We supply low-priced toys to a discount store chain that reopens our prices every year. We need a dancing light-up toy robot, for children from three years up, for its own-label range.

1. Volume is 200,000 a year. This is a cheap product: after safety, the cost of plastic, bought parts and assembly minutes comes first.
2. It looks like a round-headed robot riding on two big side wheels. One switch starts travel, arm dance, a tune and lights in the eyes and chest.
3. It travels at 0.1 to 0.25 m/s on smooth indoor floors. When it meets a wall or furniture, it gets away without help.
4. The arms swing in turn, 40 to 65 times a minute, at least 12° each way. A child can pose each arm over at least 120°, and may hold or force it while the toy runs.
5. With the arms in any pose it fits a carton 225 mm high, 130 mm wide and 115 mm deep inside. It weighs at most 400 g with cells.
6. It runs for 3 hours on replaceable AA cells at 4.5 V and 1.9 W. Reversed cells or a jam must not overheat anything. The cells are reached only with a tool, and the fastener stays with its cover.
7. Head, hands and wheels withstand the 90 N pull of EN 71-1 for ten seconds. The head also bears 70 N from a child leaning on it.
8. Switched off, it stands on an 8° slope, whichever way it faces.
9. The maker is a toy moulding shop with hand assembly. Its tools open straight, and side actions are accepted only where nothing else works. The benches have screwdrivers and small presses, but no welding equipment.

The designer's answer:

**Getting away from a wall with one motor**

The price decides the drive. Two motors with a bump sensor could steer away from a wall, but they add a motor, a driver and logic. Driving the big side wheels from one motor would only push the toy harder into the wall. I choose a swivelling turret under the nose, with two small driven wheels, and let the side wheels be dummies. Two free 13 mm wheels carry the tail.

The turret shaft comes down through the turret's own pivot. A 13-tooth pinion on it drives a 16-tooth crown on the wheel axle. The shaft torque also tries to turn the turret, and the tyres' grip resists. They run 7.8 mm from the middle. With half of a 3.3 N toy on them and a friction of 0.5, scrubbing takes 1.65 × 0.5 × 7.8 = 6.4 mN m. Rolling, at a drag of a tenth of the weight, takes 0.33 × 10.3 × 13/16 = 2.8 mN m, so the toy goes straight. When the wheels are blocked, the pinion walks the turret round until they can roll away. Even with the whole weight on the tyres and a friction of 1, that takes 3.3 × 7.8 = 26 mN m.

An FA-130 motor gives 1 mN m at 9,000 rpm. An 8:30 crown stage and spur stages of 11:35 and 11:41 reduce this 44.5 times. At 0.88 a stage, the turret shaft gets 30 mN m at 202 rpm. The axle then turns at 164 rpm, and tyres stretched to 20.6 mm give 0.18 m/s.

A jam must not stall the motor, which would take about 88 mN m at this shaft, as the cells' voltage sags. The last wheel is therefore free on the shaft, and a spring presses its grooves on six ridges of a fixed pinion. I expect slip at about 38 mN m greased and 50 dry, still to be tested.

**Arms from the same shaft**

A second motor in the chest would need its own gears and leads. Instead the clutch pinion drives stages of 19:33 and 14:38, which turn an upright shaft at 43 rpm. Its eccentric has a throw of 3 mm and rocks a yoke behind the chest, 19 mm below the yoke's pivot. The yoke's ends, 20 mm out, move 12 mm levers on the shoulder hubs, one up and one down. The swing is asin(3/19 × 20/12) = 15° each way.

A rigid arm would break something when a child holds it. Each hub therefore carries a sprung acetal detent that clicks in 20 flutes inside the arm, 18° apart, and should slip at about 40 mN m. With both arms held, the yoke loads the eccentric's pin with 2 × 40/12 × 20/19 = 7 N. That is 21 mN m on the upright shaft, or 4.5 on the turret shaft before losses, so the toy keeps moving.

**Where the cells go**

Three AA cells side by side are 43.5 mm wide. The base is 74 mm deep, and the turret's opening takes 39. Laid flat behind the turret, the cells would lie lower. But that opening starts 6.6 mm behind the nose, so the base would need 6.6 + 39.2 + 43.5 = 89 mm before any walls, and with an arm at full reach the carton leaves it only about 88. I put them upright in the back. The price is a high centre of mass, about 87 mm up by estimate. To win back stability, the turret is 38 mm across and its rim stands only about 1.3 mm off the floor on the stretched tyres, so that it catches a lean.

The battery door has two hooks and an M2 screw, which goes into a brass insert and is kept by a nylon washer.

**Shells and running parts**

At this volume nearly everything is injection moulded. Head, torso, base and arms are pairs of ABS shells, 2 mm thick at the seam and 1.5 at the crown, with a 1.2 mm tongue in a rebate. Because they part at their seams, the neck's groove, the shoulder bearings and the waist hooks come out of straight-opening tools. Only three pieces need slides: the chassis for its rear axle holes, and the two inner arm shells for the groove behind the trunnion's flange. Thread-forming 2.3 mm screws join the shells. Mask and chest window are staked, which needs only a hot tool in a press. Eye lenses and window are polycarbonate, so that light passes.

The neck's flange is caught under the torso's top. Each arm has a 19 mm trunnion in the torso's side, with a 22.2 mm flange behind the wall. The rear wheels are held by shoulder rivets, spun over their hubs.

Gears are module 0.5, with nylon always running against acetal. The turret pinion is brass, since it carries the drive torque on a 2 mm press fit and also holds the turret up. Shafts are cold-headed steel, with shoulders that stop most of the pressed parts. They run in greased moulded holes 0.15 to 0.2 mm larger; at these speeds ball bearings would be wasted money.

The gearbox cover sits on three spigots. Three close bores would ask too much of two mouldings, so one bore locates, one slot stops rotation and the third bore is free.

**Current and leads**

The main board lies on the gearbox. It is to get protection against reversed cells, a 0.75 A resettable fuse, and a second fuse for the motor that trips by 1 A, below the 1.2 A stall current; only its sockets are in the model yet. Its four plugs have 2, 3, 4 and 5 ways, so each fills only its own socket. Twelve leads run to cells, motor, switch, lamps and speaker. Those for the head pass through the hollow neck, and none crosses a moving joint.

**Assembly and service**

The toy is built lying on its face. The front base shell takes the dummy wheels and the front torso shell, and these two seat what follows from behind: running gear, yoke, arms and head. Then come the torso's back, the base's back, cells and door. The brass pinion is pressed on while the turret shaft is bare, with a sleeve on its collar, so that the force doesn't pass through the gearbox. For repair, door and cells come out first, because the four torso screws lie under the cells; then the four base screws and those four open the body.

**Check against the brief**

- Volume and tooling: moulding suits 200,000 a year. Three pieces need slides; whether split axle seats and separate flanges could avoid them has to be settled. Nothing is welded, but the maker must be asked about soldering and rivet spinning. Cost: not costed; parts and assembly minutes must be added up before release.
- Looks: met. Single switch: to be tested, as the main board's circuit isn't drawn yet.
- Speed: 0.18 m/s at rated motor speed, and 0.24 at the unloaded 9,000 × 3.8/2.8 = 12,200 rpm. The toy will run near the higher speed, only 4% under the limit of 0.25, to be tested. If it is faster, the 13:16 step must change. Escape from walls: to be tested. A turret 1.3 mm off the floor stops at any higher step.
- Arm dance: 15° each way. Play of 0.35 mm from shaft to yoke and 0.15 at the forks can leave asin((2.65 × 20/19 − 0.15)/12) = 12.7°, against the 12° asked, so moulding tolerances have to be added up. The rate is 43 a minute at rated motor speed and 58 with the motor unloaded. Rolling takes only 2.8 of the rated 30 mN m, so it will lie near 58, to be tested. On the same centres, a last stage of 16:36 would give 52 and 70, and miss the 65. Posing: the arm turns 161° between fender and ear. Its clicks from 18° below level to 108° above leave room for the swing: 18 + 15 = 33° of the 35.7° down to the fender, and 108 + 15 = 123° of the 125.5° up to the ear. So 126° is free while the toy dances, over the 120° asked: met, with 2° for play. This takes a channel 3 mm deep in each forearm's inner side, which lets the ear in. Without it the ear would stop the arm at 115°, 8° short of its swing in the top click, and only 126 − 18 = 108° would be free. Pushed right against fender or ear, an arm finds one more click, where the dance makes its detent slip as in a held arm. Forcing the arms: to be tested.
- Size: 203 high, 115 wide and about 101 deep with an arm at full reach, inside 225, 130 and 115 mm: met.
- Mass: I aimed at 295 g, but the pieces add up to about 337 g. That is within 400 g, to be weighed.
- Running time: 1.9 W / 4.5 V × 3 h = 1.3 Ah from AA cells, to be tested.
- Reversed cells and jams: not shown until the board is drawn. A slipping clutch makes about 0.7 W of heat, at a motor current of 38/88 × 1.2 = 0.5 A that the fuse may hold, so the temperatures have to be worked out and tested. Door: met, as only a screwdriver frees it and the washer keeps its screw.
- Pulls and push: to be tested. At the fist, 90 N acts 56 mm from the shoulder line. That makes 5 N m. Levered over the cuff's edge, the flange bears 90 × (56 + 13)/(11 + 13) = 260 N at one edge. I estimate that a fist holds 60 N and a rear wheel 55 N at the stress ABS bears for good, so both rely on its short-term strength. Before release that has to be worked out for 90 N, as have the neck and the side wheels' screws; the 2 mm flange and axle lugs may have to grow. The channel for the ear begins 19.5 mm short of the fist's middle. There the pull bends the forearm with 90 × 19.5 mm = 1.8 N m, about a third of that at the shoulder, and the forearm is still 16.6 mm thick, against 11.8 in the upper arm. I don't expect it to give first, but the pull test must show it.
- Slope: I estimate just under 10° with the turret at its worst, to be tested.
- Wear: at clutch slip the axle crown's teeth, under 1 mm long, take 38/3.25 = 12 N greased and 15 N dry. They need a life test.

design.py (build123d, millimetres) builds the pieces and their assembly, and ends with product, the parts list, where each made piece names the folder of its shop programs. Its other words: bodies: what moves as one, the first standing still; joins: how the copies of a body hold; joints: a tree, each at 0 in the pose drawn; stops: copies that meet at the end of a range; couples: gears, screws, belts and cables; followers: pushed along until they touch; rolls: how it runs on the floor; springs: their two ends; cables: drawn only; order: each copy with the way it comes from, and how far; show: about six seconds of the product at work; along: threaded on before the wire is fixed; pushed: stays until it is moved on; limbs: a latch, tab or flap that bends as part of its piece; yearly: how many are made in a year; spec: the ratings, loads, sizes and flows of such a product; drives: what moves each axis. Part 1 of 3:

FILE: design.py
"""Dancing light-up toy robot: one motor drives a bump-and-go turret and swings both arms."""

import math
from functools import cache

from build123d import *


SUB, KEEP = Mode.SUBTRACT, Mode.INTERSECT
FRONT, REAR = -1, 1
SIDES = (-1, 1)

# Mouldings
WALL, CROWN_WALL, THIN, RIB = 2.0, 1.5, 1.6, 1.2  # shells at the seam and at the crown, inner pieces, ribs
DRAFT, FINE_DRAFT = 1.0, 0.6
LIP_HEIGHT, LIP_PLAY = 1.2, 0.08
RECESS, INLAY, INLAY_PLAY = 0.5, 1.3, 0.15
SCREW_D, PILOT_D, CLEAR_D = 2.3, 1.8, 2.6  # thread-forming screws
BOSS_D, WELL_D, TUBE_D = 4.6, 5.0, 7.4
STUD_D, STUD_HOLE_D, STUD_PAD_D, STUD_HEAD_D, STUD_HEAD, STUD_TAIL = 2.0, 2.2, 4.4, 3.4, 0.9, 3  # heat-staked studs
SHAFT_D, RUNNING_D, PRESS_D, LEAD_IN = 2.0, 2.2, 1.98, 0.3  # the knurls on the shafts carry the torque
SHANK_D, SHANK_BORE = 3, 3.15  # the thick part of a stepped shaft, whose shoulders stop what is pressed on
SPIGOT_D, SPIGOT, SPIGOT_PLAY = 4, 1.2, 0.05  # screw bosses that locate the halves of gearbox and turret
SPIGOT_ROOM = 0.4  # play of a spigot in the directions in which it does not locate

# Axes
BASE_Y, BASE_Z = -4, 34
TURRET_Y = -15
SHOULDER_Z = 128
HEAD_Z = 173
ARM_X = 47.5
DRIVE_AXLE_Z = 10
REAR_AXLE_Y, REAR_AXLE_Z = 20, 6.5
FLUTES, RIGHT_ARM_CLICKS = 20, 3
RIGHT_ARM_RAISED = RIGHT_ARM_CLICKS * 360 / FLUTES

# Head, from its centre
HEAD_HALF_WIDTH, HEAD_R = 38, 28.5
CREST_WIDTH, CREST_LENGTH, CREST_RISE = 20.5, 12.5, 1.8
EAR_D, EAR_SEAT_X, EAR_THICK = 15, 36.5, 3.7
EAR_STEM_D, EAR_FLANGE_D = 4.2, 8
NECK_D, NECK_BORE, NECK_END, NECK_FLANGE, NECK_KEY = 18, 12.6, -33.9, (25, 7.5, 3.2), (3, 9.9)
EYE_X = 12.5
PUPIL, IRIS_INNER, IRIS_OUTER, IRIS_BRIDGE = (3.5, 2.2), (5.1, 3.8), (6.4, 5.1), 2.2
LENS = (8, 6.4)
MASK_CHIN, MASK_BRIDGE, MASK_BROW = -12.5, (4.6, 6.5), (15.5, 11.5)
STRAP_X, STRAP_HALF = 27, 3
MASK_STUDS, MASK_PAD_Y = [(-24, 0), (24, 0)], -17.6
HEAD_SCREWS, HEAD_JOINT_Y = [(-23, -11.5), (23, -11.5)], -6
EYE_BOARD, EYE_BOARD_Y, EYE_BOARD_SCREWS, EYE_BOARD_PADS = (43, 18), -15.5, [(0, -5.5), (0, 5.5)], [(-6.5, -7), (6.5, -7)]
LAMP_BOARD_THICK, LAMP_PITCH, LAMP_HOLE_D, WIRE_HOLE_D, BOARD_HOLE_D = 1.0, 2.54, 0.9, 0.7, 2.7
BOARD_CORNER = 1.5
SPEAKER_D, SPEAKER_RIM, SPEAKER_DEPTH, SPEAKER_MAGNET_D, SPEAKER_Y = 27, 2, 5.5, 13, 20
SPEAKER_TAGS, CLAMP_SCREWS = [(-3, -10), (3, -10)], [(-19, 0), (19, 0)]
SOUND_HOLE_D, SOUND_RINGS = 1.8, [(0, 1), (4.5, 6), (9, 12)]

# Torso, from the middle of the shoulder axis: height, half width, depth of the chest, depth of the back
TORSO_ROWS = [(-58, 24.5, 19, 19), (-49, 27.6, 20.4, 21.4), (-38, 30.4, 22, 23.2), (-27, 32.4, 23.2, 24.2), (-16, 33.4, 24, 24.5), (-6, 33.6, 24, 24.5),
              (2, 33.6, 23, 23.8), (8, 33.2, 20.6, 21.2), (12.5, 31.4, 16.8, 17), (15, 28, 13.4, 13.4), (16.4, 22, 10.4, 10.4)]
CHEST_FULLNESS, BACK_FULLNESS = 3.0, 3.8
WAIST_Z, TORSO_TOP = TORSO_ROWS[0][0], TORSO_ROWS[-1][0]
NECK_SEAT_D, NECK_SEAT_Z = 21, SHOULDER_Z + TORSO_TOP - HEAD_Z  # the shoulder under the head that stands on the torso
COLLAR_D, SHOULDER_X = 27, 34.3
RELIEF = 0.6
WINDOW_OUTLINE = [(2.8, -29.5), (8.4, 3.6), (11.6, 4.2), (12, 7), (10, 11.4)]
BREASTPLATE = [(6, 1), (23, 6), (14.5, 15.2)]
BELLY_PAD = [(7, -56), (19.5, -56), (23, -50), (18.5, -39.5), (10, -38.5), (7, -42)]
BELLY_RIBS_Z, BELLY_RIB = (-34, -37.5, -41), (9, 1.4)
LIGHT_OPENINGS = [[(2.2, -23), (4.8, -5)], [(4, 5.2), (4, 9.6)]]  # behind the stem and the cap of the window
WINDOW_STUDS = [((-7, 7.5), -16.2), ((7, 7.5), -16.2), ((0, -26.5), -20.8)]  # place and y of the pad
CHEST_BOARD, CHEST_BOARD_Y, CHEST_BOARD_Z = (28, 9), -17, -9.2
CHEST_BOARD_SCREWS, CHEST_BOARD_PADS = [(-7.6, 0), (7.6, 0)], [(-12.2, 0), (12.2, 0)]
TORSO_SCREWS, TORSO_PILOTS, TORSO_JOINT_Y = [(s * 17.8, z) for s in SIDES for z in (-13.5, -40)], (10.6, 8.4) * 2, -10
RAIL_INNER, RAIL_OUTER, RAIL_LIP, RAIL_Y, RAIL_DROP = 14.2, 17, 20, {FRONT: -10, REAR: 11}, 2.4
SHAFT_NOTCH = (6, TURRET_Y - 1.7)
HUB_RIB_X, HUB_RIB_HALF = 24, 7.5
STEADY_Z = -31.8  # top bearing of the upright shaft

# Battery bay in the back, for three IEC LR6 (AA) cells
CELL_D, CELL_LENGTH, CELL_PITCH, CELL_Y = 14.3, 50.3, 15, 18.5
BAY_HALF, BAY_Z, BAY_FLOOR = 22.6, (-49, 7.6), 11.3
HUMP_OUTLINE, HUMP_Y = [(18, -56), (25.6, -51), (25.6, 10.8)], 27.6
DOOR_Y, DOOR_LAP, DOOR_PLAY, DOOR_SCREW = HUMP_Y - THIN, 1.3, 0.2, (0, 12.2)
HOOK_X, HOOK_WIDTH, HOOK_REACH = 14.5, 6, 2.2
HOOK_THICK, SCREW_SEAT_Y = 1.7, DOOR_Y - 1.8
INSERT_D, INSERT_LENGTH, INSERT_Y = 3, 4, SCREW_SEAT_Y - 1
CONTACT_THICK, CONTACT_SPAN, CONTACT_SLOT, DIMPLE_D, DIMPLE = 0.4, (BAY_FLOOR - CELL_Y, 5.5), 1.0, 2.4, 0.45
CONTACT_TAG, BARB, EYELET = (3, 5.6), 0.5, 0.9
TAG_HOLE_D, TAG_HOLE_Y = 1.2, CONTACT_SPAN[0] - CONTACT_TAG[1] + 1.5
CELL_SPRING_D, CELL_SPRING_WIRE, CELL_SPRING_FREE = 4.5, 0.5, 7.5
EYELET_D = CELL_SPRING_D - 2 * CELL_SPRING_WIRE
CELL_SPRING = BAY_Z[1] - BAY_Z[0] - 2 * CONTACT_THICK - DIMPLE - CELL_LENGTH

# Arm, from the shoulder axis in the plane of its seam
SHOULDER_D, DRUM_IN, DRUM_OUT = 28, ARM_X - SHOULDER_X - 0.3, 5.8
CUFF_D, CUFF = 26.4, 3.4
ELBOW_DROP, ELBOW_R = 34, 8.5
UPPER_ARM_R, UPPER_ARM_IN, UPPER_ARM_OUT = 12.5, 5.2, 6.6
FOREARM_OUTLINE, FOREARM_HALF = [(-42, -44.5), (14, -44.5), (-6, -23.5), (-42, -23.5)], 9.8
BAND_Y, BAND_HALF = (-35, -11), 3.5
FIST_Y, FIST_R, FIST_HEIGHT, FIST_HOLE_D = -45, 9.4, 17, 5
FINGER_LINES, FINGER_LINE = (26, 52), (1.9, 0.4)  # degrees from the seam; width and depth
UPPER_ARM_CHANNEL, UPPER_ARM_FLOOR = [(8.8, -4), (6.2, -26)], 2.6  # the hollow between the thick walls that bear a pull on the fist
ARM_SCREWS, ARM_PILOTS = [(0, -18.5), (-26, -ELBOW_DROP)], (5.4, 8)
EAR_STOP, EAR_FLOOR = 125.5, -6.8  # degrees from a level forearm at which the ear stops the arm; floor of the channel that lets the ear in

# Arm drive
THROW, YOKE_TAIL, YOKE_HALF, LEVER = 3, 19, 20, 12
YOKE_DEPTH, YOKE_POST_D, CRANK_PIN_D, BALL_D = 4, 5, 3, 4.4
PRONG_TIP_D, PRONG_TAPER = 1, 2.5
JOURNAL_D, SLEEVE_D, HUB_BARREL_D, HUB_SEAT_D, SQUARE = 8, 8.15, 11, 11.1, 5
TRUNNION_D, TRUNNION_BORE, TRUNNION_SEAT_D = 19, 15.4, 19.25
TRUNNION_NECK, TRUNNION_FLANGE_D, TRUNNION_FLANGE, DRUM_WALL = WALL + 0.7, 22.2, 2, 2.6
FLUTE_RING, FLUTE_WIDTH, FLUTE_DEPTH = (8.4, 11.3), 2.4, 0.7
DETENT_GAP, DETENT_PRELOAD, DETENT_HEIGHT = 0.45, 0.3, 6.6
DETENT_X = ARM_X - DRUM_IN + DRUM_WALL + DETENT_GAP
BOW_R, BOW_WIDTH, BOW_THICK, SPOKE_WIDTH, NOSE_FLAT = 9.8, 2.3, 0.9, 3.6, 0.3
ECCENTRIC_Z, ECCENTRIC_HUB, ECCENTRIC_HEIGHT = 99, 5, 12.5

# Base, from the drum's centre: x, reach fore and aft, height, foot at the nose, foot at the tail
BASE_ROWS = [(24.2, 36, 35.3, 33.3, 35.6), (25.8, 37.2, 36.9, 35.8, 36.8), (28.4, 37.2, 36.9, 35.8, 36.8), (29.8, 35.6, 35.3, 33.3, 35.2), (43, 32.5, 32.5, 24.5, 31), (44.4, 31.1, 31.1, 23.1, 29.6)]
FLANK_X = BASE_ROWS[-1][0]
SKIRT_Z = -20
PEDESTAL_HALF, PEDESTAL_Z, PEDESTAL_DEPTH, PEDESTAL_R = 23.6, 35.9, {FRONT: 17, REAR: 23}, 13
SCOOP_FOOT, SCOOP_LEAN, SCOOP_WIDTH = (-27.8, 12), 29, 33
PANEL_SIZE, PANEL_UP, PANEL_THICK, PANEL_RIM, PANEL_SINK = (15, 21), 12.2, 1.3, 1.3, 0.2
CHIN_FOOT, CHIN_LEAN, CHIN_OUTLINE = (-32.7, SKIRT_Z), 13, [(23.8, -0.5), (17, 7)]
BASE_SCREWS, BASE_JOINT_Y = [((s * 35.6, z), depth) for s in SIDES for z, depth in ((19.5, 8.5), (-10.5, 14))], -15  # place and depth of the pilot
TRACK_R, TRACK_INNER_R, TRACK_HEIGHT = 28, 22.4, 6.2
TRACK_X, BRIM_R, TRACK_WINDOWS, TRACK_SPOKE = 42, 29.3, (5.5, 19.5), 4
HUB_LENS_R, HUB_LENS_SEAT, HUB_LENS_TOP = 10.5, 6.2, 9

# Chassis, from the turret's axis at the floor
CHASSIS_Z = 16.4
CHASSIS_TOP = CHASSIS_Z + THIN
CHASSIS_OUTLINE, LEDGE = [(29.5, -20.9), (40.2, -14.2), (40.2, 41), (29.5, 44.3)], 1.9
HOLD_DOWN_X = 23.6
LUGS_X, LUG_THICK, LUG_R = (24.5, 38.1), 2, 3.3
REAR_WHEEL_D, REAR_WHEEL_WIDTH, REAR_WHEEL_HUB, REAR_WHEEL_X = 2 * REAR_AXLE_Z, 5, 4.1, 39.5
REAR_AXLE_X, RIVET_HEAD_D, RIVET_HEAD = 22.2, 3.4, 0.7
SWITCH_AT, SWITCH_Z, SWITCH_HOLES, SWITCH_TRAVEL, SWITCH_KNOB = (-27, 20), 23.5, 19, 3, 3

# Turret, from its axis at the floor
TURRET_D, TURRET_BOTTOM, TURRET_RIM_R = 38, 1.1, 0.8  # the rim catches the toy when it leans
TURRET_TOP, TURRET_ROOF, BOX_WALL = 22.4, 1.1, 1.3
WELL_OPENING = TURRET_D + 1.2
# The turret's hub runs on two lands of a post that hangs from a dome in the gearbox: diameters, heights of their outer ends, length and play
PIVOT_D, PIVOT_Z, PIVOT_LAND, PIVOT_PLAY, END_PLAY = (5.7, 6.9), (17.6, 29.3), 3, 0.15, 0.3
PIVOT_HUB_D, DOME_D, DOME_TOP = (8.4, 9.8), 13, 31
TURRET_SCREWS = [(0, -11.5), (0, 11.5)]
TYRE_D, RIM_D, RIM_FLANGE, WHEEL_WIDTH, WHEEL_X = 2 * DRIVE_AXLE_Z, 17, 0.9, 4, 5.35
AXLE_SEAT_X, AXLE_FLOAT, DRIVE_AXLE_LENGTH, AXLE_CROWN_X = WHEEL_X + WHEEL_WIDTH + 0.55, 0.5, 24, 0.5

# Gear train, from the turret's axis at the floor
MODULE, PRESSURE_ANGLE, SHIFT, THINNING, FACE = 0.5, 20, 0.3, 0.04, 2.5
# The wheels have long teeth, which stay in mesh when the load takes up the play of their bores
LONG_ADDENDUM, DEEP_DEDENDUM, GEAR_BORE = 1.25, 1.5, 2.15
WEB_SINK = 0.7  # a wheel's back is sunk, so that the stub of its gate touches nothing
MOTOR_TEETH, CROWN_TEETH, MOTOR_SHIFT = 8, 30, 0.45
FIRST_STAGE, SECOND_STAGE = (11, 35), (11, 41)
TURRET_TEETH, AXLE_TEETH = 13, 16
ARM_FIRST, ARM_SECOND = (19, 33), (14, 38)
SECOND_BEARING, CROWN_BEARING = 135, 100
CROWN_RING, CROWN_REACH = (7.4, 8.5), (1.85, 2.75)  # radii of the teeth; their tips and roots from the pinion's axis
AXLE_RING, AXLE_REACH = (3.95, 4.9), (3.13, 4.05)
GEARBOX_Z, GEARBOX_ROOF = 23, 48
MOTOR_D, MOTOR_FLATS, MOTOR_LENGTH, MOTOR_NOSE, MOTOR_TAIL, MOTOR_SHAFT, MOTOR_STANDOFF = 20, 15, 25, (6, 1.6), (10, 2), 9.5, 14.6  # FA-130 can
MOTOR_TAG_Y, MOTOR_TAG = 7.2, (2, 5)
MOTOR_ROOM = MOTOR_FLATS + 0.3
MOTOR_Z = GEARBOX_Z + THIN + MOTOR_ROOM / 2
GEARBOX_HOUSE = [(-20.5, -11.4), (11.4, -11.4), (11.4, 30.8), (-20.5, 30.8)]
GEARBOX_SCREWS, GEARBOX_MOUNTS = [(16.6, 4.9), (-25.9, 3.8), (-4, 36.2)], [(-25.9, -6), (16, 36.2), (24.4, 4.9)]
MOUNT_Z, EAR_TOP = MOTOR_Z - 2 * THIN, MOTOR_Z + SPIGOT + BOX_WALL
CROWN_Z, SECOND_Z, CLUTCH_Z, IDLER_Z, UPRIGHT_GEAR_Z = 27.3, 32.4, 37.3, 41.4, 44.9
CROWN_PIN_Z, SECOND_PIN_Z, PIN_LENGTH, PIN_SEAT_D, PIN_SPARE = 24.1, 26.7, 24, 1.97, 0.8  # ISO 2338 pins are 0.5 longer or shorter
TURRET_PINION_Z, TURRET_PINION_WIDTH, TURRET_SHAFT_TOP = 13, 3, 47.8
SHAFT_COLLAR_D, SHAFT_COLLAR = 5, 1
CLIP_Z, CLIP_GROOVE_D, CLIP_D, CLIP_MOUTH, CLIP_THICK, CLIP_GROOVE = 44.25, 1.5, 4, 1.28, 0.4, 0.45  # DIN 6799 size 1.5
CLUTCH_WASHER = (3.2, 7, 0.5)  # ISO 7089 M3
CLUTCH_SPRING_Z = DOME_TOP + SHAFT_COLLAR
CLUTCH_SPRING = CLUTCH_Z - CLUTCH_WASHER[2] - CLUTCH_SPRING_Z
CLUTCH_SPRING_D, CLUTCH_SPRING_WIRE, CLUTCH_SPRING_FREE, CLUTCH_FACE_D = 4.4, 0.5, 7, 13
DOGS, DOG_RING, DOG_WIDTH, DOG_HEIGHT = 6, (3.2, 5.2), 2, 0.5
UPRIGHT_Z, UPRIGHT_LENGTH = 48.7, 55

# Main board on the gearbox
MAIN_BOARD, MAIN_BOARD_AT, MAIN_BOARD_Z, MAIN_BOARD_THICK = (52, 21), (0, 15), 53, 1.2
MAIN_BOARD_SCREWS, MAIN_BOARD_RESTS = [(-17, -6.5), (8.5, -6.5)], [(-17, 8.5), (8.5, 8.5)]
# JST PH side-entry sockets along the rear edge: place and number of ways, which differ so that each plug has one socket
SOCKETS, SOCKET_Y = {"battery": (-19.5, 3), "head": (-6.5, 4), "chest": (5, 2), "chassis": (18, 5)}, 4
SOCKET_PITCH, SOCKET_HOLE_D, SOCKET_END, SOCKET_SPAN, SOCKET_HEIGHT, PLUG_SPAN = 2, 0.75, 1.95, (-1.35, 6.25), 4.8, (1.4, 8.25)


def tan(degrees):
    return math.tan(math.radians(degrees))


def polar(r, degrees, about=(0, 0)):
    return about[0] + r * math.cos(math.radians(degrees)), about[1] + r * math.sin(math.radians(degrees))


def span(middle, size):
    return middle - size / 2, middle + size / 2


def centres(stage):
    return MODULE * sum(stage) / 2


SECOND_AT = polar(centres(SECOND_STAGE), SECOND_BEARING)
CROWN_AT = polar(centres(FIRST_STAGE), CROWN_BEARING, SECOND_AT)
MOTOR_X, MOTOR_Y = CROWN_AT[0] + MOTOR_STANDOFF, CROWN_AT[1]
SWITCH_SCREWS = [(SWITCH_AT[0], y) for y in span(SWITCH_AT[1], SWITCH_HOLES)]
GEAR_PINS = [(CROWN_AT, CROWN_PIN_Z), (SECOND_AT, SECOND_PIN_Z)]
BOARD_POSTS, BOARD_RESTS = ([(MAIN_BOARD_AT[0] + x, MAIN_BOARD_AT[1] + y) for x, y in places] for places in (MAIN_BOARD_SCREWS, MAIN_BOARD_RESTS))
SCOOP_PLANE = Plane((0, *SCOOP_FOOT), x_dir=(1, 0, 0), z_dir=(0, *polar(1, 180 - SCOOP_LEAN)))
CHIN_PLANE = Plane((0, *CHIN_FOOT), x_dir=(1, 0, 0), z_dir=(0, *polar(1, 180 + CHIN_LEAN)))


def point(axis, at, along):
    """The point at `along` on an axis; `at` gives the other two coordinates in the order x, y, z."""
    rest = list(at)
    rest.insert("XYZ".index(axis), along)
    return Vector(*rest)


def across(axis, along):
    """A sketch plane square to an axis, on which the other two coordinates keep their order."""
    return {"X": Plane.YZ, "Y": Plane.XZ, "Z": Plane.XY}[axis].offset(-along if axis == "Y" else along)


def both_sides(half):
    """A closed outline from its right half."""
    return [*half, *((-x, z) for x, z in reversed(half))]


def outline(corners, r=0.0, grow=0.0):
    """A polygon with rounded corners, its sides moved outward by grow."""
    spots = [Vector(*c) for c in corners]
    triples = list(zip(spots[-1:] + spots, spots, spots[1:] + spots[:1]))
    sense = math.copysign(1, sum(b.cross(c).Z for _, b, c in triples))
    runs = []
    for a, b, c in triples:
        u, v = (b - a).normalized(), (c - b).normalized()
        out = (Vector(u.Y + v.Y, -u.X - v.X) * sense) / (1 + u.dot(v))
        convex = math.copysign(1, u.cross(v).Z * sense)
        radius = max(r + convex * grow, 0.4) if r else 0
        corner, half = b + out * grow, math.acos(u.dot(v)) / 2
        leg = radius * math.tan(half)
        runs.append((corner - u * leg, corner + (v - u).normalized() * (radius / math.cos(half) - radius), corner + v * leg))
    edges = []
    for run, following in zip(runs, runs[1:] + runs[:1]):
        edges += [Edge.make_three_point_arc(*run)] if r else []
        edges.append(Edge.make_line(run[2], following[0]))
    return Wire(edges)


def drawn(face, way, draft=0.0):
    """A face extruded along a vector, its sides leaning in by the draft."""
    solid, way = Solid.extrude(face, way), Vector(way)
    if not draft:
        return solid
    sides = [f for f in solid.faces() if abs(f.normal_at().dot(way.normalized())) < 0.5]
    return solid.draft(sides, Plane(face.center(), z_dir=way), draft).solid()


class Pad(BasePartObject):
    """An outline drawn along an axis from start to end. It has its size at start and narrows by the draft."""

    def __init__(self, axis, corners, start, end, r=0.0, draft=DRAFT, grow=0.0, mode=Mode.ADD):
        face = Face(across(axis, start) * outline(corners, r, grow))
        super().__init__(drawn(face, point(axis, (0, 0), end - start), draft), mode=mode)


class Block(Pad):
    """A rectangular pad between the limits us and vs."""

    def __init__(self, axis, us, vs, start, end, r=0.0, draft=DRAFT, grow=0.0, mode=Mode.ADD):
        super().__init__(axis, [(us[0], vs[0]), (us[1], vs[0]), (us[1], vs[1]), (us[0], vs[1])], start, end, r, draft, grow, mode)


class Peg(BasePartObject):
    """A round boss or hole along an axis. It has the diameter d at start and narrows by the draft."""

    def __init__(self, axis, at, d, start, end, draft=0.0, mode=Mode.ADD):
        plane = Plane(point(axis, at, start), x_dir=(0, 0, 1) if axis == "X" else (1, 0, 0), z_dir=point(axis, (0, 0), end - start))
        length = abs(end - start)
        solid = Solid.make_cone(d / 2, d / 2 - length * tan(draft), length, plane) if draft else Solid.make_cylinder(d / 2, length, plane)
        super().__init__(solid, mode=mode)


class Bore(BasePartObject):
    """A hole from its mouth to its end, with a lead-in chamfer. It has the diameter d half way down."""

    def __init__(self, axis, at, d, mouth, end, draft=0.0):
        plane, depth = Plane(point(axis, at, mouth), z_dir=point(axis, (0, 0), end - mouth)), abs(end - mouth)
        wide, narrow = (d / 2 + s * (depth - LEAD_IN) / 2 * tan(draft) for s in (1, -1))
        profile = Wire.make_polygon([(0, 0), (wide + LEAD_IN, 0), (wide, LEAD_IN), (narrow, depth), (0, depth)])
        super().__init__(plane * Solid.revolve(Face(Plane.XZ * profile), 360, Axis.Z), mode=SUB)


class Pilot(Bore):
    """The cored hole for a thread-forming screw."""

    def __init__(self, axis, at, mouth, end):
        super().__init__(axis, at, PILOT_D, mouth, end, FINE_DRAFT)


class Turned(BasePartObject):
    """A profile of (radius, height) points revolved about Z."""

    def __init__(self, profile, mode=Mode.ADD):
        super().__init__(Solid.revolve(Face(Plane.XZ * Wire.make_polygon(profile)), 360, Axis.Z), mode=mode)


def seam_face(half, axis="Y"):
    """The flat face on which a half body meets its other half."""
    return max((f for f in half.faces() if tuple(f.bounding_box().size)["XYZ".index(axis)] < 0.01), key=lambda f: f.area)


def hollow(body, side, axis="Y"):
    """The inside of a shell, whose wall is thickest at the seam, where tongue and rebate need it."""
    room, way = body(side, WALL), point(axis, (0, 0), side * (WALL - CROWN_WALL))
    return Solid.extrude(seam_face(room, axis), way).fuse(Pos(way) * room)


def lip(body, openings, axis="Y"):
    """The tongue that stands on the rim of the first shell of a pair. It stops short of each opening in the seam."""
    ring = seam_face(body(FRONT, WALL / 2 + LIP_PLAY), axis) - seam_face(body(FRONT, WALL), axis)
    for box in (opening.bounding_box() for opening in openings):
        ring -= Solid.make_box(*(box.size + (0.4, 0.4, 0.4)), Plane(box.min - (0.2, 0.2, 0.2)))
    return [Solid.extrude(face, point(axis, (0, 0), LIP_HEIGHT)) for face in ring.faces()]


def rebate(body, axis="Y"):
    """The room for that tongue in the rim of the second shell."""
    return Solid.extrude(seam_face(body(FRONT, WALL / 2), axis), point(axis, (0, 0), LIP_HEIGHT + 0.2))


# The outer bodies. Each gives the half on one side of its seam, inset by a wall or, if negative, standing proud.


@cache
def egg(side, inset=0.0):
    """The oval of the head, with a flat for each ear."""
    a, r, x = HEAD_HALF_WIDTH - inset, HEAD_R - inset, EAR_SEAT_X - inset
    turn = math.degrees(math.acos(x / a))
    arc = Edge.make_ellipse(a, r, Plane.XZ, start_angle=turn, end_angle=180 - turn)
    right, left = sorted((arc @ 0, arc @ 1), key=lambda p: -p.X)
    tip = x + right.Z * tan(DRAFT)
    profile = Wire([arc, Edge.make_line(left, (-tip, 0, 0)), Edge.make_line((-tip, 0, 0), (tip, 0, 0)), Edge.make_line((tip, 0, 0), right)])
    return Solid.revolve(Face(profile), 180, Axis((0, 0, 0), (-side, 0, 0)))


@cache
def head_body(side, inset=0.0):
    with BuildPart() as head:
        Block("Y", span(0, CREST_WIDTH - 2 * inset), (15, 40), 0, side * (CREST_LENGTH - inset), draft=2)
        add(egg(side, inset - CREST_RISE), mode=KEEP)
        add(egg(side, inset))
    return head.solid()


def mask_prism(grow=0.0, draft=0.0):
    """Goggles with a strap to each ear, drawn toward the front."""
    with BuildSketch() as goggles:
        with BuildLine():
            low, high, end = -STRAP_HALF - grow, STRAP_HALF + grow, HEAD_HALF_WIDTH + 4
            root, bridge = STRAP_X + grow / 2, (MASK_BRIDGE[0] - grow / 2, MASK_BRIDGE[1] + grow)
            ThreePointArc((-root, low), (0, MASK_CHIN - grow), (root, low))
            Line((-bridge[0], bridge[1]), bridge)
            for s in SIDES:
                Polyline((s * root, low), (s * end, low), (s * end, high), (s * root, high))
                ThreePointArc((s * root, high), (s * MASK_BROW[0], MASK_BROW[1] + grow), (s * bridge[0], bridge[1]))
        make_face()
    return drawn(across("Y", -EAR_D / 2 + 0.5 + grow) * goggles.face(), (0, -HEAD_R, 0), draft)


def eye_prisms(x, grow=0.0):
    """The pupil and the two arcs of one eye's ring, drawn toward the front."""
    with BuildSketch(across("Y", -18)) as eye:
        with Locations((x, 0)):
            Ellipse(*(r + grow for r in IRIS_OUTER))
            Ellipse(*(r - grow for r in IRIS_INNER), mode=SUB)
            Rectangle(20, IRIS_BRIDGE - 2 * grow, mode=SUB)
            Ellipse(*(r + grow for r in PUPIL))
    return [drawn(face, (0, -14, 0)) for face in eye.sketch.faces()]


def oval(x, radii, start, end, draft=0.0):
    """An elliptical plug along Y that narrows by the draft."""
    less = abs(end - start) * tan(draft)
    return Solid.make_loft([across("Y", y) * Pos(x, 0) * Wire.make_ellipse(radii[0] - d, radii[1] - d) for y, d in ((start, 0), (end, less))], ruled=True)


@cache
def trunk(side, inset=0.0):
    """The torso, lofted through its rows. Its wall thins toward the middle of chest and back."""
    power = CHEST_FULLNESS if side == FRONT else BACK_FULLNESS
    sections = []
    for z, half, chest, back in TORSO_ROWS:
        level = 2 * (z - WAIST_Z) / (TORSO_TOP - WAIST_Z) - 1
        z, half, depth = z - inset * level, half - inset, (chest if side == FRONT else back) - min(inset, CROWN_WALL)
        spot = lambda x, y: Vector(x - y * tan(DRAFT) * x / half, side * y, z - level * y * tan(FINE_DRAFT))
        quarter = [(half * math.cos(t) ** (2 / power), depth * math.sin(t) ** (2 / power)) for t in map(math.radians, (0, 8, 24, 45, 66, 82))]
        points = [spot(x, y) for x, y in [*quarter, (0, depth), *((-x, y) for x, y in reversed(quarter))]]
        ways = [spot(half, 1) - spot(half, 0), spot(-half, 0) - spot(-half, 1)]
        skin = Edge.make_spline(points, [w * (0.3 * depth) for w in ways], parameters=list(range(len(points))), scale=False)
        sections.append(Wire([skin, Edge.make_line(points[-1], points[0])]))
    return Solid.make_loft(sections)


@cache
def torso_body(side, inset=0.0):
    with BuildPart() as torso:
        r, x = COLLAR_D / 2 - inset, SHOULDER_X - inset
        Peg("X", (0, 0), 2 * r, -x - 1, x + 1)
        Block("Y", span(0, 2 * x), span(0, 2 * COLLAR_D), 0, side * COLLAR_D, mode=KEEP)
        add(trunk(side, inset))
    return torso.solid()


@cache
def drum(side, inset=0.0):
    """The drum of the base: a middle band, two ribs, and fenders that fall away to the flanks."""
    rows = [BASE_ROWS[3], (FLANK_X - inset, *BASE_ROWS[4][1:])] if inset else BASE_ROWS
    sections = []
    for x, reach, height, nose, tail in [*((-r[0], *r[1:]) for r in reversed(rows)), *rows]:
        reach, height, foot = reach - inset, height - inset, (nose if side == FRONT else tail) - inset
        floor = SKIRT_Z + inset
        foot += (reach - foot) * (1 - (floor / SKIRT_Z) ** 2)
        lean = math.copysign(tan(FINE_DRAFT), x) * (abs(x) > BASE_ROWS[3][0])
        spot = lambda y, z: Vector(x - lean * y, side * y, z)
        arch = [(reach * math.sin(t), (height - reach * math.sin(t) * tan(DRAFT)) * math.cos(t)) for t in map(math.radians, range(0, 91, 15))]
        points = [spot(y, z) for y, z in [*arch, (reach - (reach - foot) / 4, floor / 2), (foot, floor + foot * tan(FINE_DRAFT))]]
        skin = Edge.make_spline(points, parameters=list(range(len(points))))
        sections.append(Wire([skin, Edge.make_line(points[-1], spot(0, floor)), Edge.make_line(spot(0, floor), points[0])]))
    return Solid.make_loft(sections, ruled=True)


def scoop(inset=0.0):
    """The hollow in the nose that holds the panel."""
    half, out, flare = SCOOP_WIDTH / 2, 14, 6
    floor = [(half, 0), (half + 3.5, 36)]
    mouth = [(half + flare, -flare - 4), (half + flare + 3.5, 36)]
    return Solid.make_loft([SCOOP_PLANE.offset(-inset) * outline(both_sides(floor), 6, 0.55 * inset), SCOOP_PLANE.offset(out) * outline(both_sides(mouth), 8, 1.15 * inset)], ruled=True)


@cache
def base_body(side, inset=0.0):
    with BuildPart() as base:
        # the pedestal that carries the waist
        Block("Y", span(0, 2 * (PEDESTAL_HALF - inset)), (15, PEDESTAL_Z - inset), 0, side * (PEDESTAL_DEPTH[side] - inset), draft=FINE_DRAFT)
        corners = base.edges().group_by(Axis.Y)[0 if side == FRONT else -1]
        fillet([e for e in corners if e.bounding_box().size.Z > 5], PEDESTAL_R - inset)
        add(drum(side, inset))
        if side == FRONT:
            add(scoop(inset), mode=SUB)
    return base.solid()


@cache
def arm_body(side, inset=0.0):
    """Half a left arm: the outer half for side 1, the inner for -1."""
    outer = side > 0
    rim = lambda part: part.faces().sort_by(Axis.X)[-1 if outer else 0].edges()
    with BuildPart() as shoulder:
        Peg("X", (0, 0), SHOULDER_D - 2 * inset, 0, DRUM_OUT - inset if outer else (inset or CUFF) - DRUM_IN, DRAFT)
        fillet(rim(shoulder), 5.5 - inset if outer else 0.8)
    with BuildSketch(Plane.YZ) as teardrop:
        r, elbow = UPPER_ARM_R - inset, ELBOW_R - inset
        slant = math.degrees(math.asin((r - elbow) / ELBOW_DROP))
        with BuildLine():
            top = ThreePointArc(polar(r, -slant), (0, r), polar(r, 180 + slant))
            low = ThreePointArc(polar(elbow, 180 + slant, (0, -ELBOW_DROP)), (0, -ELBOW_DROP - elbow), polar(elbow, -slant, (0, -ELBOW_DROP)))
            Line(top @ 1, low @ 0)
            Line(low @ 1, top @ 0)
        make_face()
    with BuildPart() as upper:
        add(drawn(teardrop.sketch.face(), (side * ((UPPER_ARM_OUT if outer else UPPER_ARM_IN) - inset), 0, 0), 1.5))
        fillet(rim(upper), (4.6 if outer else 3) - inset)
    with BuildPart() as forearm:
        Pad("X", FOREARM_OUTLINE, 0, side * (FOREARM_HALF - inset), r=7, draft=2, grow=-inset)
        fillet(rim(forearm), 6 - inset)
    with BuildPart() as arm:
        r, half = FIST_R - inset, FIST_HEIGHT / 2 - inset
        with BuildSketch(Plane.YZ):
            with Locations((FIST_Y, -ELBOW_DROP)):
                fist = Polygon((0, -half), (r, -half + r * tan(2)), (r, half - r * tan(2)), (0, half), align=None)
            fillet(fist.vertices().group_by(Axis.X)[-1], 0.6 if inset else 1.5)
        revolve(axis=Axis((0, FIST_Y, 0), (0, 0, -side)), revolution_arc=180)
        add([shoulder.part, upper.part, forearm.part])
    return arm.solid()


# Head


def neck(side):
    """Half the neck. The torso's top wall lies between its shoulder and its flange."""
    with BuildPart() as stub:
        Peg("Z", (0, 0), NECK_SEAT_D, NECK_END, -HEAD_R + 3)
        Block("Y", span(0, 2 * NECK_D), (NECK_SEAT_Z, 0), 0, side * NECK_D, draft=FINE_DRAFT, mode=KEEP)
        with BuildSketch(Plane.XY.offset(NECK_END)):
            Circle(NECK_D / 2)
            split(bisect_by=Plane.XZ, keep=Keep.TOP if side == FRONT else Keep.BOTTOM)
        extrude(amount=-NECK_END - HEAD_R + 3)
        Block("Y", span(0, NECK_FLANGE[0]), (NECK_END - 1, NECK_END + NECK_FLANGE[2]), 0, side * NECK_FLANGE[1], draft=FINE_DRAFT)
        if side == REAR:
            Block("Y", span(0, NECK_KEY[0]), (NECK_END, -HEAD_R + 3), NECK_D / 2 - 1, NECK_KEY[1], draft=0)
        Block("Y", span(0, 2 * NECK_D), (NECK_END, 0), 0, side * NECK_D, draft=FINE_DRAFT, mode=KEEP)
    return stub.part


def head_openings():
    """The wire passage in the neck and the seats of the ears."""
    with BuildPart() as openings:
        Peg("Z", (0, 0), NECK_BORE, NECK_END - 4, -HEAD_R + 6)
        for s in SIDES:
            Peg("X", (0, 0), EAR_STEM_D + 0.2, s * (EAR_SEAT_X - 4), s * (EAR_SEAT_X + 3))
    return openings.solids()


def make_head_front():
    with BuildPart() as room:
        add(hollow(head_body, FRONT))
        for at in HEAD_SCREWS:
            Peg("Y", at, BOSS_D, HEAD_JOINT_Y, -HEAD_R, -FINE_DRAFT, SUB)
        for at in EYE_BOARD_SCREWS:
            Peg("Y", at, BOSS_D, EYE_BOARD_Y, -HEAD_R, -FINE_DRAFT, SUB)
        for at in MASK_STUDS:
            Peg("Y", at, STUD_PAD_D, MASK_PAD_Y, -HEAD_R, -DRAFT, SUB)
    with BuildPart() as shell:
        add([head_body(FRONT), neck(FRONT)])
        add(room.part, mode=SUB)
        add(lip(head_body, head_openings()))
        add(head_openings(), mode=SUB)
        add(mask_prism(INLAY_PLAY) - egg(FRONT, RECESS), mode=SUB)
        for s in SIDES:
            add(oval(s * EYE_X, [r + 0.1 for r in LENS], EYE_BOARD_Y, -HEAD_R - 1), mode=SUB)
        for at in MASK_STUDS:
            Peg("Y", at, STUD_HOLE_D, MASK_PAD_Y, -HEAD_R, mode=SUB)
        for at in HEAD_SCREWS:
            Pilot("Y", at, HEAD_JOINT_Y, HEAD_JOINT_Y - 10.5)
        for at in EYE_BOARD_SCREWS:
            Pilot("Y", at, EYE_BOARD_Y, EYE_BOARD_Y - 10)
    return shell.part


def make_head_rear():
    with BuildPart() as room:
        add(hollow(head_body, REAR))
        # seat of the speaker
        Peg("Y", (0, 0), SPEAKER_D + 0.3 + 2 * RIB, SPEAKER_Y - SPEAKER_RIM, HEAD_R, -DRAFT, SUB)
        Peg("Y", (0, 0), SPEAKER_D + 0.3, SPEAKER_Y - SPEAKER_RIM - 1, SPEAKER_Y)
        add(hollow(egg, REAR) & Peg("Y", (0, 0), SPEAKER_D - 2, SPEAKER_Y, HEAD_R, DRAFT, Mode.PRIVATE))
        for at in CLAMP_SCREWS:
            Peg("Y", at, BOSS_D, SPEAKER_Y - SPEAKER_DEPTH, HEAD_R, -FINE_DRAFT, SUB)
    with BuildPart() as tubes:
        for at in HEAD_SCREWS:
            Peg("Y", at, TUBE_D, HEAD_JOINT_Y, HEAD_R, -FINE_DRAFT)
        add(egg(REAR, WALL / 2).fuse(Block("Y", (-40, 40), (-20, 20), 0, -10, draft=0, mode=Mode.PRIVATE)), mode=KEEP)
    with BuildPart() as shell:
        add([head_body(REAR), neck(REAR)])
        add(room.part, mode=SUB)
        add(rebate(head_body), mode=SUB)
        add(tubes.part)
        add(head_openings(), mode=SUB)
        for at in HEAD_SCREWS:
            Peg("Y", at, WELL_D, HEAD_JOINT_Y + THIN, HEAD_R, -FINE_DRAFT, SUB)
            Peg("Y", at, CLEAR_D, HEAD_JOINT_Y, 0, mode=SUB)
        for at in CLAMP_SCREWS:
            Pilot("Y", at, SPEAKER_Y - SPEAKER_DEPTH, SPEAKER_Y + 2)
        with BuildSketch(across("Y", SPEAKER_Y)):
            for radius, count in SOUND_RINGS:
                with PolarLocations(radius, count):
                    Circle(SOUND_HOLE_D / 2)
        extrude(amount=-10, mode=SUB)
    return shell.part


def stud(at, root, pad, staked):
    """A stud from its root through a shell to the pad inside: as moulded, or with its end staked to a head."""
    with BuildPart() as pin:
        Peg("Y", at, STUD_D - 0.1, pad, root, -FINE_DRAFT)
        if staked:
            Peg("Y", at, STUD_HEAD_D, pad, pad + STUD_HEAD)
        else:
            Peg("Y", at, STUD_D - 0.1, pad, pad + STUD_TAIL, FINE_DRAFT)
    return pin.part


MASK_BACK = RECESS - 0.05


def ear_room():
    return [Peg("X", (0, 0), EAR_D + 0.3, s * 30, s * 45, mode=Mode.PRIVATE) for s in SIDES]


def make_mask(staked=True):
    with BuildPart() as mask:
        add(mask_prism(0.1, FINE_DRAFT))
        add(egg(FRONT, MASK_BACK - INLAY), mode=KEEP)
        add(egg(FRONT, MASK_BACK), mode=SUB)
        add(ear_room(), mode=SUB)
        for s in SIDES:
            add(eye_prisms(s * EYE_X, 0.1), mode=SUB)
        for at in MASK_STUDS:
            add(stud(at, -HEAD_R, MASK_PAD_Y, staked) - (mask_prism() - egg(FRONT, 0)))
    return mask.part


def make_eye_lens():
    """A cup over the lamp; the pupil and the ring stand through the mask. Drawn for the left eye, about the head's centre."""
    with BuildPart() as lens:
        add(eye_prisms(EYE_X))
        add(egg(FRONT, MASK_BACK - INLAY), mode=KEEP)
        add(oval(EYE_X, LENS, EYE_BOARD_Y, -HEAD_R - 1, DRAFT) & egg(FRONT, RECESS))
        add(oval(EYE_X, [r - RIB for r in LENS], EYE_BOARD_Y + 1, -HEAD_R - 1, DRAFT) & egg(FRONT, RECESS + RIB), mode=SUB)
    return lens.part


def make_ear():
    """A domed button; the head's seam closes on its stem. Z points outward from the ear's seat."""
    r, stem, flange = EAR_D / 2, EAR_STEM_D / 2, EAR_FLANGE_D / 2
    with BuildPart() as ear:
        with BuildSketch(Plane.XZ):
            with BuildLine():
                back = Polyline((0, EAR_THICK), (0, -WALL - 1.5), (flange, -WALL - 1.3), (flange, -WALL - 0.1), (stem, -WALL), (stem, 0.15), (r, 0.25), (r, EAR_THICK - 2.2))
                edge = TangentArc(back @ 1, (r - 1.4, EAR_THICK - 0.6), tangent=(0, 1))
                TangentArc(back @ 0, edge @ 1, tangent=(1, -0.02))
            make_face()
        revolve(axis=Axis.Z)
    return ear.part


def make_speaker_clamp():
    """A springy bar whose pad is drawn 0.3 into the speaker's magnet."""
    with BuildPart() as clamp:
        with BuildSketch():
            SlotCenterToCenter(2 * CLAMP_SCREWS[1][0], 7)
            Circle(SPEAKER_MAGNET_D / 2 + 1.4)
            with Locations(CLAMP_SCREWS):
                Circle(CLEAR_D / 2, mode=SUB)
        extrude(amount=-THIN)
        with BuildSketch():
            Circle(SPEAKER_MAGNET_D / 2 + 1.4)
            Circle(SPEAKER_MAGNET_D / 2 + 0.2, mode=SUB)
        extrude(amount=1)
        Peg("Z", (0, 0), 4, 0, 0.3)
    return clamp.part


# Torso


def waist_rails(side):
    """Two hooked rails under the waist, which the base closes on."""
    low = WAIST_Z - RAIL_DROP
    with BuildPart() as rails:
        hook = [(RAIL_OUTER, WAIST_Z + 1), (RAIL_OUTER, low), (RAIL_LIP, low), (RAIL_LIP, low - RAIL_OUTER + RAIL_INNER + 0.4)]
        Pad("Y", both_sides(hook), 0, RAIL_Y[side], draft=FINE_DRAFT)
    return rails.part


def torso_openings(side):
    """The seats of neck, shoulder hubs and arms, and the way through the waist."""
    with BuildPart() as openings:
        Peg("Z", (0, 0), NECK_D + 0.2, TORSO_TOP - 5, TORSO_TOP + 3)
        for s in SIDES:
            Peg("X", (0, 0), HUB_SEAT_D, s * (HUB_RIB_X - 2), s * (HUB_RIB_X + 3))
            Peg("X", (0, 0), TRUNNION_SEAT_D, s * (SHOULDER_X - 4), s * (SHOULDER_X + 3))
        Block("Y", span(0, 2 * RAIL_INNER), (WAIST_Z - 8, WAIST_Z + 4), -side * 2, RAIL_Y[side], draft=FINE_DRAFT)
        if side == FRONT:
            Block("Y", span(0, SHAFT_NOTCH[0]), (WAIST_Z - 3, WAIST_Z + 3), RAIL_Y[side] + 1, SHAFT_NOTCH[1])
        else:
            Block("Y", span(0, NECK_KEY[0] + 0.3), (TORSO_TOP - 5, TORSO_TOP + 3), NECK_D / 2 - 2, NECK_KEY[1] + 0.2)
    return openings.solids()


def hub_ribs(side):
    """The inner bearings of the shoulder hubs."""
    with BuildPart() as ribs:
        for s in SIDES:
            Block("Y", (s * HUB_RIB_X, s * (HUB_RIB_X + THIN)), span(0, 2 * HUB_RIB_HALF), 0, side * 25, draft=-FINE_DRAFT)
    return ribs.part


def window_prism(grow=0.0):
    return Pad("Y", both_sides(WINDOW_OUTLINE), -12, -30, r=0.8, draft=0, grow=grow, mode=Mode.PRIVATE)


def make_torso_front():
    post_foot, post_top = span(-LEVER, YOKE_DEPTH + 0.4)
    board_screws = [(x, CHEST_BOARD_Z + z) for x, z in CHEST_BOARD_SCREWS]
    with BuildPart() as relief:
        Pad("Y", both_sides(BREASTPLATE), -8, -30, r=1, draft=0)
        for s in SIDES:
            Pad("Y", [(s * x, z) for x, z in BELLY_PAD], -8, -30, r=1.5, draft=0)
        for z in BELLY_RIBS_Z:
            Block("Y", span(0, BELLY_RIB[0]), span(z, BELLY_RIB[1]), -8, -30, r=0.5, draft=0)
        add(trunk(FRONT, -RELIEF), mode=KEEP)
    with BuildPart() as inside:
        add(hub_ribs(FRONT))
        for at in TORSO_SCREWS:
            Peg("Y", at, BOSS_D, TORSO_JOINT_Y, -25, -FINE_DRAFT)
        for at in board_screws:
            Peg("Y", at, BOSS_D, CHEST_BOARD_Y, -25, -FINE_DRAFT)
        for at, pad in WINDOW_STUDS:
            Peg("Y", at, STUD_PAD_D, pad, -25, -DRAFT)
        # post of the yoke and top bearing of the upright shaft
        Peg("Y", (0, 0), YOKE_POST_D + 1.6, post_foot, -25, -DRAFT)
        Peg("Y", (0, 0), YOKE_POST_D, post_top, post_foot, -FINE_DRAFT)
        Block("Y", span(0, 12), span(STEADY_Z, RIB + 0.2), TURRET_Y + 3, -25, draft=-FINE_DRAFT)
        Peg("Z", (0, TURRET_Y), RUNNING_D, STEADY_Z - 2, STEADY_Z + 2, mode=SUB)
        Pad("Z", both_sides([(RUNNING_D / 2, TURRET_Y), (RUNNING_D / 2 + 0.05, TURRET_Y + 1.5), (2.4, TURRET_Y + 3.1)]), STEADY_Z - 2, STEADY_Z + 2, draft=0, mode=SUB)
    with BuildPart() as shell:
        add([torso_body(FRONT), relief.part, waist_rails(FRONT)])
        add(torso_body(FRONT, WALL) - inside.part, mode=SUB)
        add(lip(torso_body, [*torso_openings(FRONT), *hub_ribs(FRONT).solids()]))
        add(torso_openings(FRONT), mode=SUB)
        add(window_prism(INLAY_PLAY) - trunk(FRONT, RECESS), mode=SUB)
        for opening in LIGHT_OPENINGS:
            Pad("Y", both_sides(opening), -30, -15, r=1, draft=0, mode=SUB)
        for at, pad in WINDOW_STUDS:
            Peg("Y", at, STUD_HOLE_D, pad, -26, mode=SUB)
        for at, depth in zip(TORSO_SCREWS, TORSO_PILOTS):
            Pilot("Y", at, TORSO_JOINT_Y, TORSO_JOINT_Y - depth)
        for at in board_screws:
            Pilot("Y", at, CHEST_BOARD_Y, CHEST_BOARD_Y - 5.7)
        Pilot("Y", (0, 0), post_top, post_top - 11.5)
    return shell.part


def door_outline(grow=0.0):
    with BuildSketch() as door:
        add(Face(outline(both_sides([(BAY_HALF, BAY_Z[0]), (BAY_HALF, BAY_Z[1])]), 0.5, DOOR_LAP + grow)))
        with Locations((DOOR_SCREW[0], DOOR_SCREW[1] - 2)):
            SlotCenterToCenter(4, TUBE_D + 2 * grow, rotation=90)
    return door.face()


HOOK_EDGE = BAY_Z[0] - DOOR_LAP - DOOR_PLAY
# Each end of the bay holds a bridge over two cells and a terminal for the third: the end's height, the way to the cells, the terminal's side
BAY_ENDS = [(BAY_Z[1], -1, 1), (BAY_Z[0], 1, -1)]


def battery_bay():
    """The hollow for three AA cells, with dividers and slots for the contacts."""
    with BuildPart() as bay:
        Block("Y", span(0, 2 * BAY_HALF), BAY_Z, BAY_FLOOR, HUMP_Y + 1, draft=-FINE_DRAFT)
        for s in SIDES:
            Block("Y", span(s * CELL_PITCH / 2, 1), (BAY_Z[0] + 7, BAY_Z[1] - 7), BAY_FLOOR + 3, BAY_FLOOR, draft=-DRAFT, mode=SUB)
        for end, way, s in BAY_ENDS:
            top, lips = DOOR_Y - 4, (end + way * (CONTACT_THICK + 0.05), end + way * (CONTACT_THICK + 1.05))
            for x in (-1.5 * CELL_PITCH, s * CELL_PITCH / 2, 1.5 * CELL_PITCH):
                # the wall is relieved behind the lips, so that the plate is wedged between wall and lips
                Block("Y", (max(x - 2.8, -BAY_HALF), min(x + 2.8, BAY_HALF)), (end + way, end - way * (CONTACT_SLOT - CONTACT_THICK + 0.05)), BAY_FLOOR, HUMP_Y + 1, draft=-FINE_DRAFT)
                Block("Y", span(x, 1), (end - way, lips[0] + way * 0.5), top, BAY_FLOOR, draft=-FINE_DRAFT, mode=SUB)
                Block("Y", span(x, 3.4), lips, top, BAY_FLOOR, draft=-FINE_DRAFT, mode=SUB)
            Block("Y", span(s * CELL_PITCH, CONTACT_TAG[0] + 0.4), (end, end + way * CONTACT_SLOT), BAY_FLOOR, BAY_FLOOR - THIN - 1, draft=0)
    return bay.part

def hook_pockets():
    """The hollow under the bay that the door's hooks reach into."""
    with BuildPart() as pockets:
        Pad("Y", both_sides([(18, HOOK_EDGE - 3.6), (21.5, HOOK_EDGE - 2), (21.5, HOOK_EDGE - 0.5)]), 9, DOOR_Y - 1.4, draft=FINE_DRAFT)
        for s in SIDES:
            Block("Y", span(s * HOOK_X, HOOK_WIDTH + 0.6), (HOOK_EDGE - HOOK_REACH - 0.4, HOOK_EDGE), DOOR_Y + 0.2, 9, draft=-FINE_DRAFT)
    return pockets.part


def make_torso_rear():
    with BuildPart() as inside:
        add(hub_ribs(REAR))
        Block("Y", span(0, 2 * BAY_HALF), BAY_Z, BAY_FLOOR - THIN, 26, draft=-FINE_DRAFT, grow=THIN)
    with BuildPart() as shell:
        add([torso_body(REAR), waist_rails(REAR)])
        Pad("Y", both_sides(HUMP_OUTLINE), 8, HUMP_Y, r=3)
        Peg("Y", DOOR_SCREW, TUBE_D, SCREW_SEAT_Y, NECK_KEY[1], -FINE_DRAFT)
        add(torso_body(REAR, WALL) - inside.part, mode=SUB)
        add(rebate(torso_body) - inside.part, mode=SUB)
        for at in TORSO_SCREWS:
            Peg("Y", at, TUBE_D, TORSO_JOINT_Y, BAY_FLOOR - 1, -FINE_DRAFT)
        # the finger that shuts the upright shaft's bearing
        Block("Y", span(0, 7), span(STEADY_Z - 1.8, RIB), TURRET_Y, BAY_FLOOR - 1, draft=-FINE_DRAFT)
        Block("Y", span(0, RIB), (STEADY_Z - 6, STEADY_Z - 1.8), TURRET_Y + 4, BAY_FLOOR - 1, draft=-FINE_DRAFT)
        Peg("Z", (0, TURRET_Y), RUNNING_D, STEADY_Z - 4, STEADY_Z, mode=SUB)
        add(torso_openings(REAR), mode=SUB)
        add(battery_bay(), mode=SUB)
        for at in TORSO_SCREWS:
            Peg("Y", at, WELL_D, TORSO_JOINT_Y + THIN, BAY_FLOOR + 1, -FINE_DRAFT, SUB)
            Peg("Y", at, CLEAR_D, TORSO_JOINT_Y, 0, mode=SUB)
        # seat of the door, pockets for its hooks, and the boss for its screw
        add(drawn(across("Y", DOOR_Y) * door_outline(DOOR_PLAY), (0, 3, 0)), mode=SUB)
        add(hook_pockets(), mode=SUB)
        for s in SIDES:
            Block("Y", span(s * HOOK_X, HOOK_WIDTH + 0.6), (HOOK_EDGE, BAY_Z[0]), DOOR_Y - HOOK_THICK - 0.3, DOOR_Y + 0.2, draft=0, mode=SUB)
        Peg("Y", DOOR_SCREW, TUBE_D + 2 * DOOR_PLAY, DOOR_Y, SCREW_SEAT_Y, mode=SUB)
        Peg("Y", DOOR_SCREW, 4.4, SCREW_SEAT_Y, INSERT_Y, mode=SUB)
        Peg("Y", DOOR_SCREW, INSERT_D, INSERT_Y, INSERT_Y - INSERT_LENGTH - 2.2, mode=SUB)
        Peg("Y", DOOR_SCREW, 4.2, 6, INSERT_Y - INSERT_LENGTH - 3.6, DRAFT, SUB)
    return shell.part


def make_chest_window(staked=True):
    with BuildPart() as window:
        add(window_prism())
        add(trunk(FRONT, MASK_BACK - INLAY), mode=KEEP)
        add(trunk(FRONT, MASK_BACK), mode=SUB)
        for at, pad in WINDOW_STUDS:
            add(stud(at, -26, pad, staked) - (window_prism() - trunk(FRONT, 0)))
    return window.part


def make_battery_door():
    """Drawn about the torso's origin."""
    with BuildPart() as door:
        add(drawn(across("Y", DOOR_Y) * door_outline(), (0, THIN, 0)))
        for s in SIDES:
            Block("Y", span(s * HOOK_X, HOOK_WIDTH), (HOOK_EDGE - HOOK_REACH, BAY_Z[0] + 3.5), DOOR_Y, DOOR_Y - HOOK_THICK, draft=0)
        for x in (-CELL_PITCH / 2, CELL_PITCH / 2):
            Block("Y", span(x, 1), (BAY_Z[0] + 7, BAY_Z[1] - 7), DOOR_Y - 2.5, DOOR_Y, draft=-DRAFT)
        Peg("Y", DOOR_SCREW, TUBE_D - 0.4, DOOR_Y, SCREW_SEAT_Y)
        Peg("Y", DOOR_SCREW, 4.4, HUMP_Y, SCREW_SEAT_Y + THIN, mode=SUB)
        Peg("Y", DOOR_SCREW, 2.3, SCREW_SEAT_Y, HUMP_Y, mode=SUB)
    return door.part


def contact_outline(cells):
    """The blank of a contact, with a barb on each end: for one cell with a solder tag, for two with a foot either way up."""
    half, (floor, high) = (cells * CELL_PITCH - 0.7) / 2 - BARB, CONTACT_SPAN
    low, tag = floor if cells == 1 else -high, CONTACT_TAG[0] / 2
    edge = [(half - 0.6, low), (half, low + 0.6), (half, -2.5), (half + BARB, -1), (half + BARB, 1), (half, 2.5), (half, high - 0.6), (half - 0.6, high)]
    if cells == 1:
        return both_sides([(tag, low - CONTACT_TAG[1]), (tag, low), *edge])
    return both_sides([(tag, floor), (2 * tag, low), *edge, (2 * tag, high), (tag, -floor)])


def contact(*poles):
    """A plate with a dimple for a "+" pole and an eyelet for a "-" pole. The eyelet is flared over its spring's end coil, and drawn straight."""
    foot = DIMPLE_D + 2 * DIMPLE
    with BuildPart() as plate:
        with BuildSketch():
            Polygon(*contact_outline(len(poles)), align=None)
            if len(poles) == 1:
                with Locations((0, TAG_HOLE_Y)):
                    Circle(TAG_HOLE_D / 2, mode=SUB)
        extrude(amount=CONTACT_THICK)
        for pole, x in zip(poles, span(0, CELL_PITCH * (len(poles) - 1))):
            if pole == "+":
                Peg("Z", (x, 0), foot, CONTACT_THICK, CONTACT_THICK + DIMPLE, 45)
                Peg("Z", (x, 0), foot, 0, DIMPLE, 45, SUB)
            else:
                Peg("Z", (x, 0), EYELET_D, CONTACT_THICK, CONTACT_THICK + EYELET)
                Peg("Z", (x, 0), EYELET_D - CONTACT_THICK, 0, CONTACT_THICK + EYELET, mode=SUB)
    return plate.part


def make_bridge_contact():
    return contact("+", "-")


def make_terminal_contact():
    return contact("+")


def make_spring_terminal():
    return contact("-")


def coil(outer, wire, length):
    with BuildPart() as spring:
        with BuildSketch():
            Circle(outer / 2)
            Circle(outer / 2 - wire, mode=SUB)
        extrude(amount=length)
    return spring.part


def make_cell_spring():
    return coil(CELL_SPRING_D, CELL_SPRING_WIRE, CELL_SPRING)


# Arms


def fist_hole():
    return Peg("Z", (0, FIST_Y), FIST_HOLE_D, *span(-ELBOW_DROP, FIST_HEIGHT + 4), mode=Mode.PRIVATE)


def arm_skin(side):
    """Half an arm with the band along its forearm and the lines between its fingers."""
    top, (width, depth) = FOREARM_OUTLINE[-1][1], FINGER_LINE
    with BuildPart() as arm:
        add(arm_body(side))
        Block("X", BAND_Y, (top - 1, top + RELIEF), 0, side * BAND_HALF, draft=2)
        for turn in FINGER_LINES:
            with Locations(Pos(0, FIST_Y, 0) * Rot(0, 0, side * turn)):
                Pad("Z", [(0, depth - FIST_R), (-width, -depth - FIST_R), (width, -depth - FIST_R)], *span(-ELBOW_DROP, FIST_HEIGHT + 2), draft=0, mode=SUB)
    return arm.part


def flutes(face):
    """The V-shaped grooves that the detent clicks in, sunk in a face at that x."""
    groove = Pad("Z", [(face - FLUTE_DEPTH, 0), (face, -FLUTE_WIDTH / 2), (face, FLUTE_WIDTH / 2)], *FLUTE_RING, draft=0, mode=Mode.PRIVATE)
    return [Rot(k * 360 / FLUTES, 0, 0) * groove for k in range(FLUTES)]


def ear_channel(floor, grow=0.0):
    """The channel in the forearm's inner side whose end meets the ear. It is drawn round the ear and turned back to a level forearm."""
    channel = Block("X", (-EAR_D / 2 - 0.05, EAR_D), span(HEAD_Z - SHOULDER_Z, EAR_D + 1.2), -FOREARM_HALF - 1, floor, grow=grow, mode=Mode.PRIVATE)
    return Rot(EAR_STOP, 0, 0) * channel
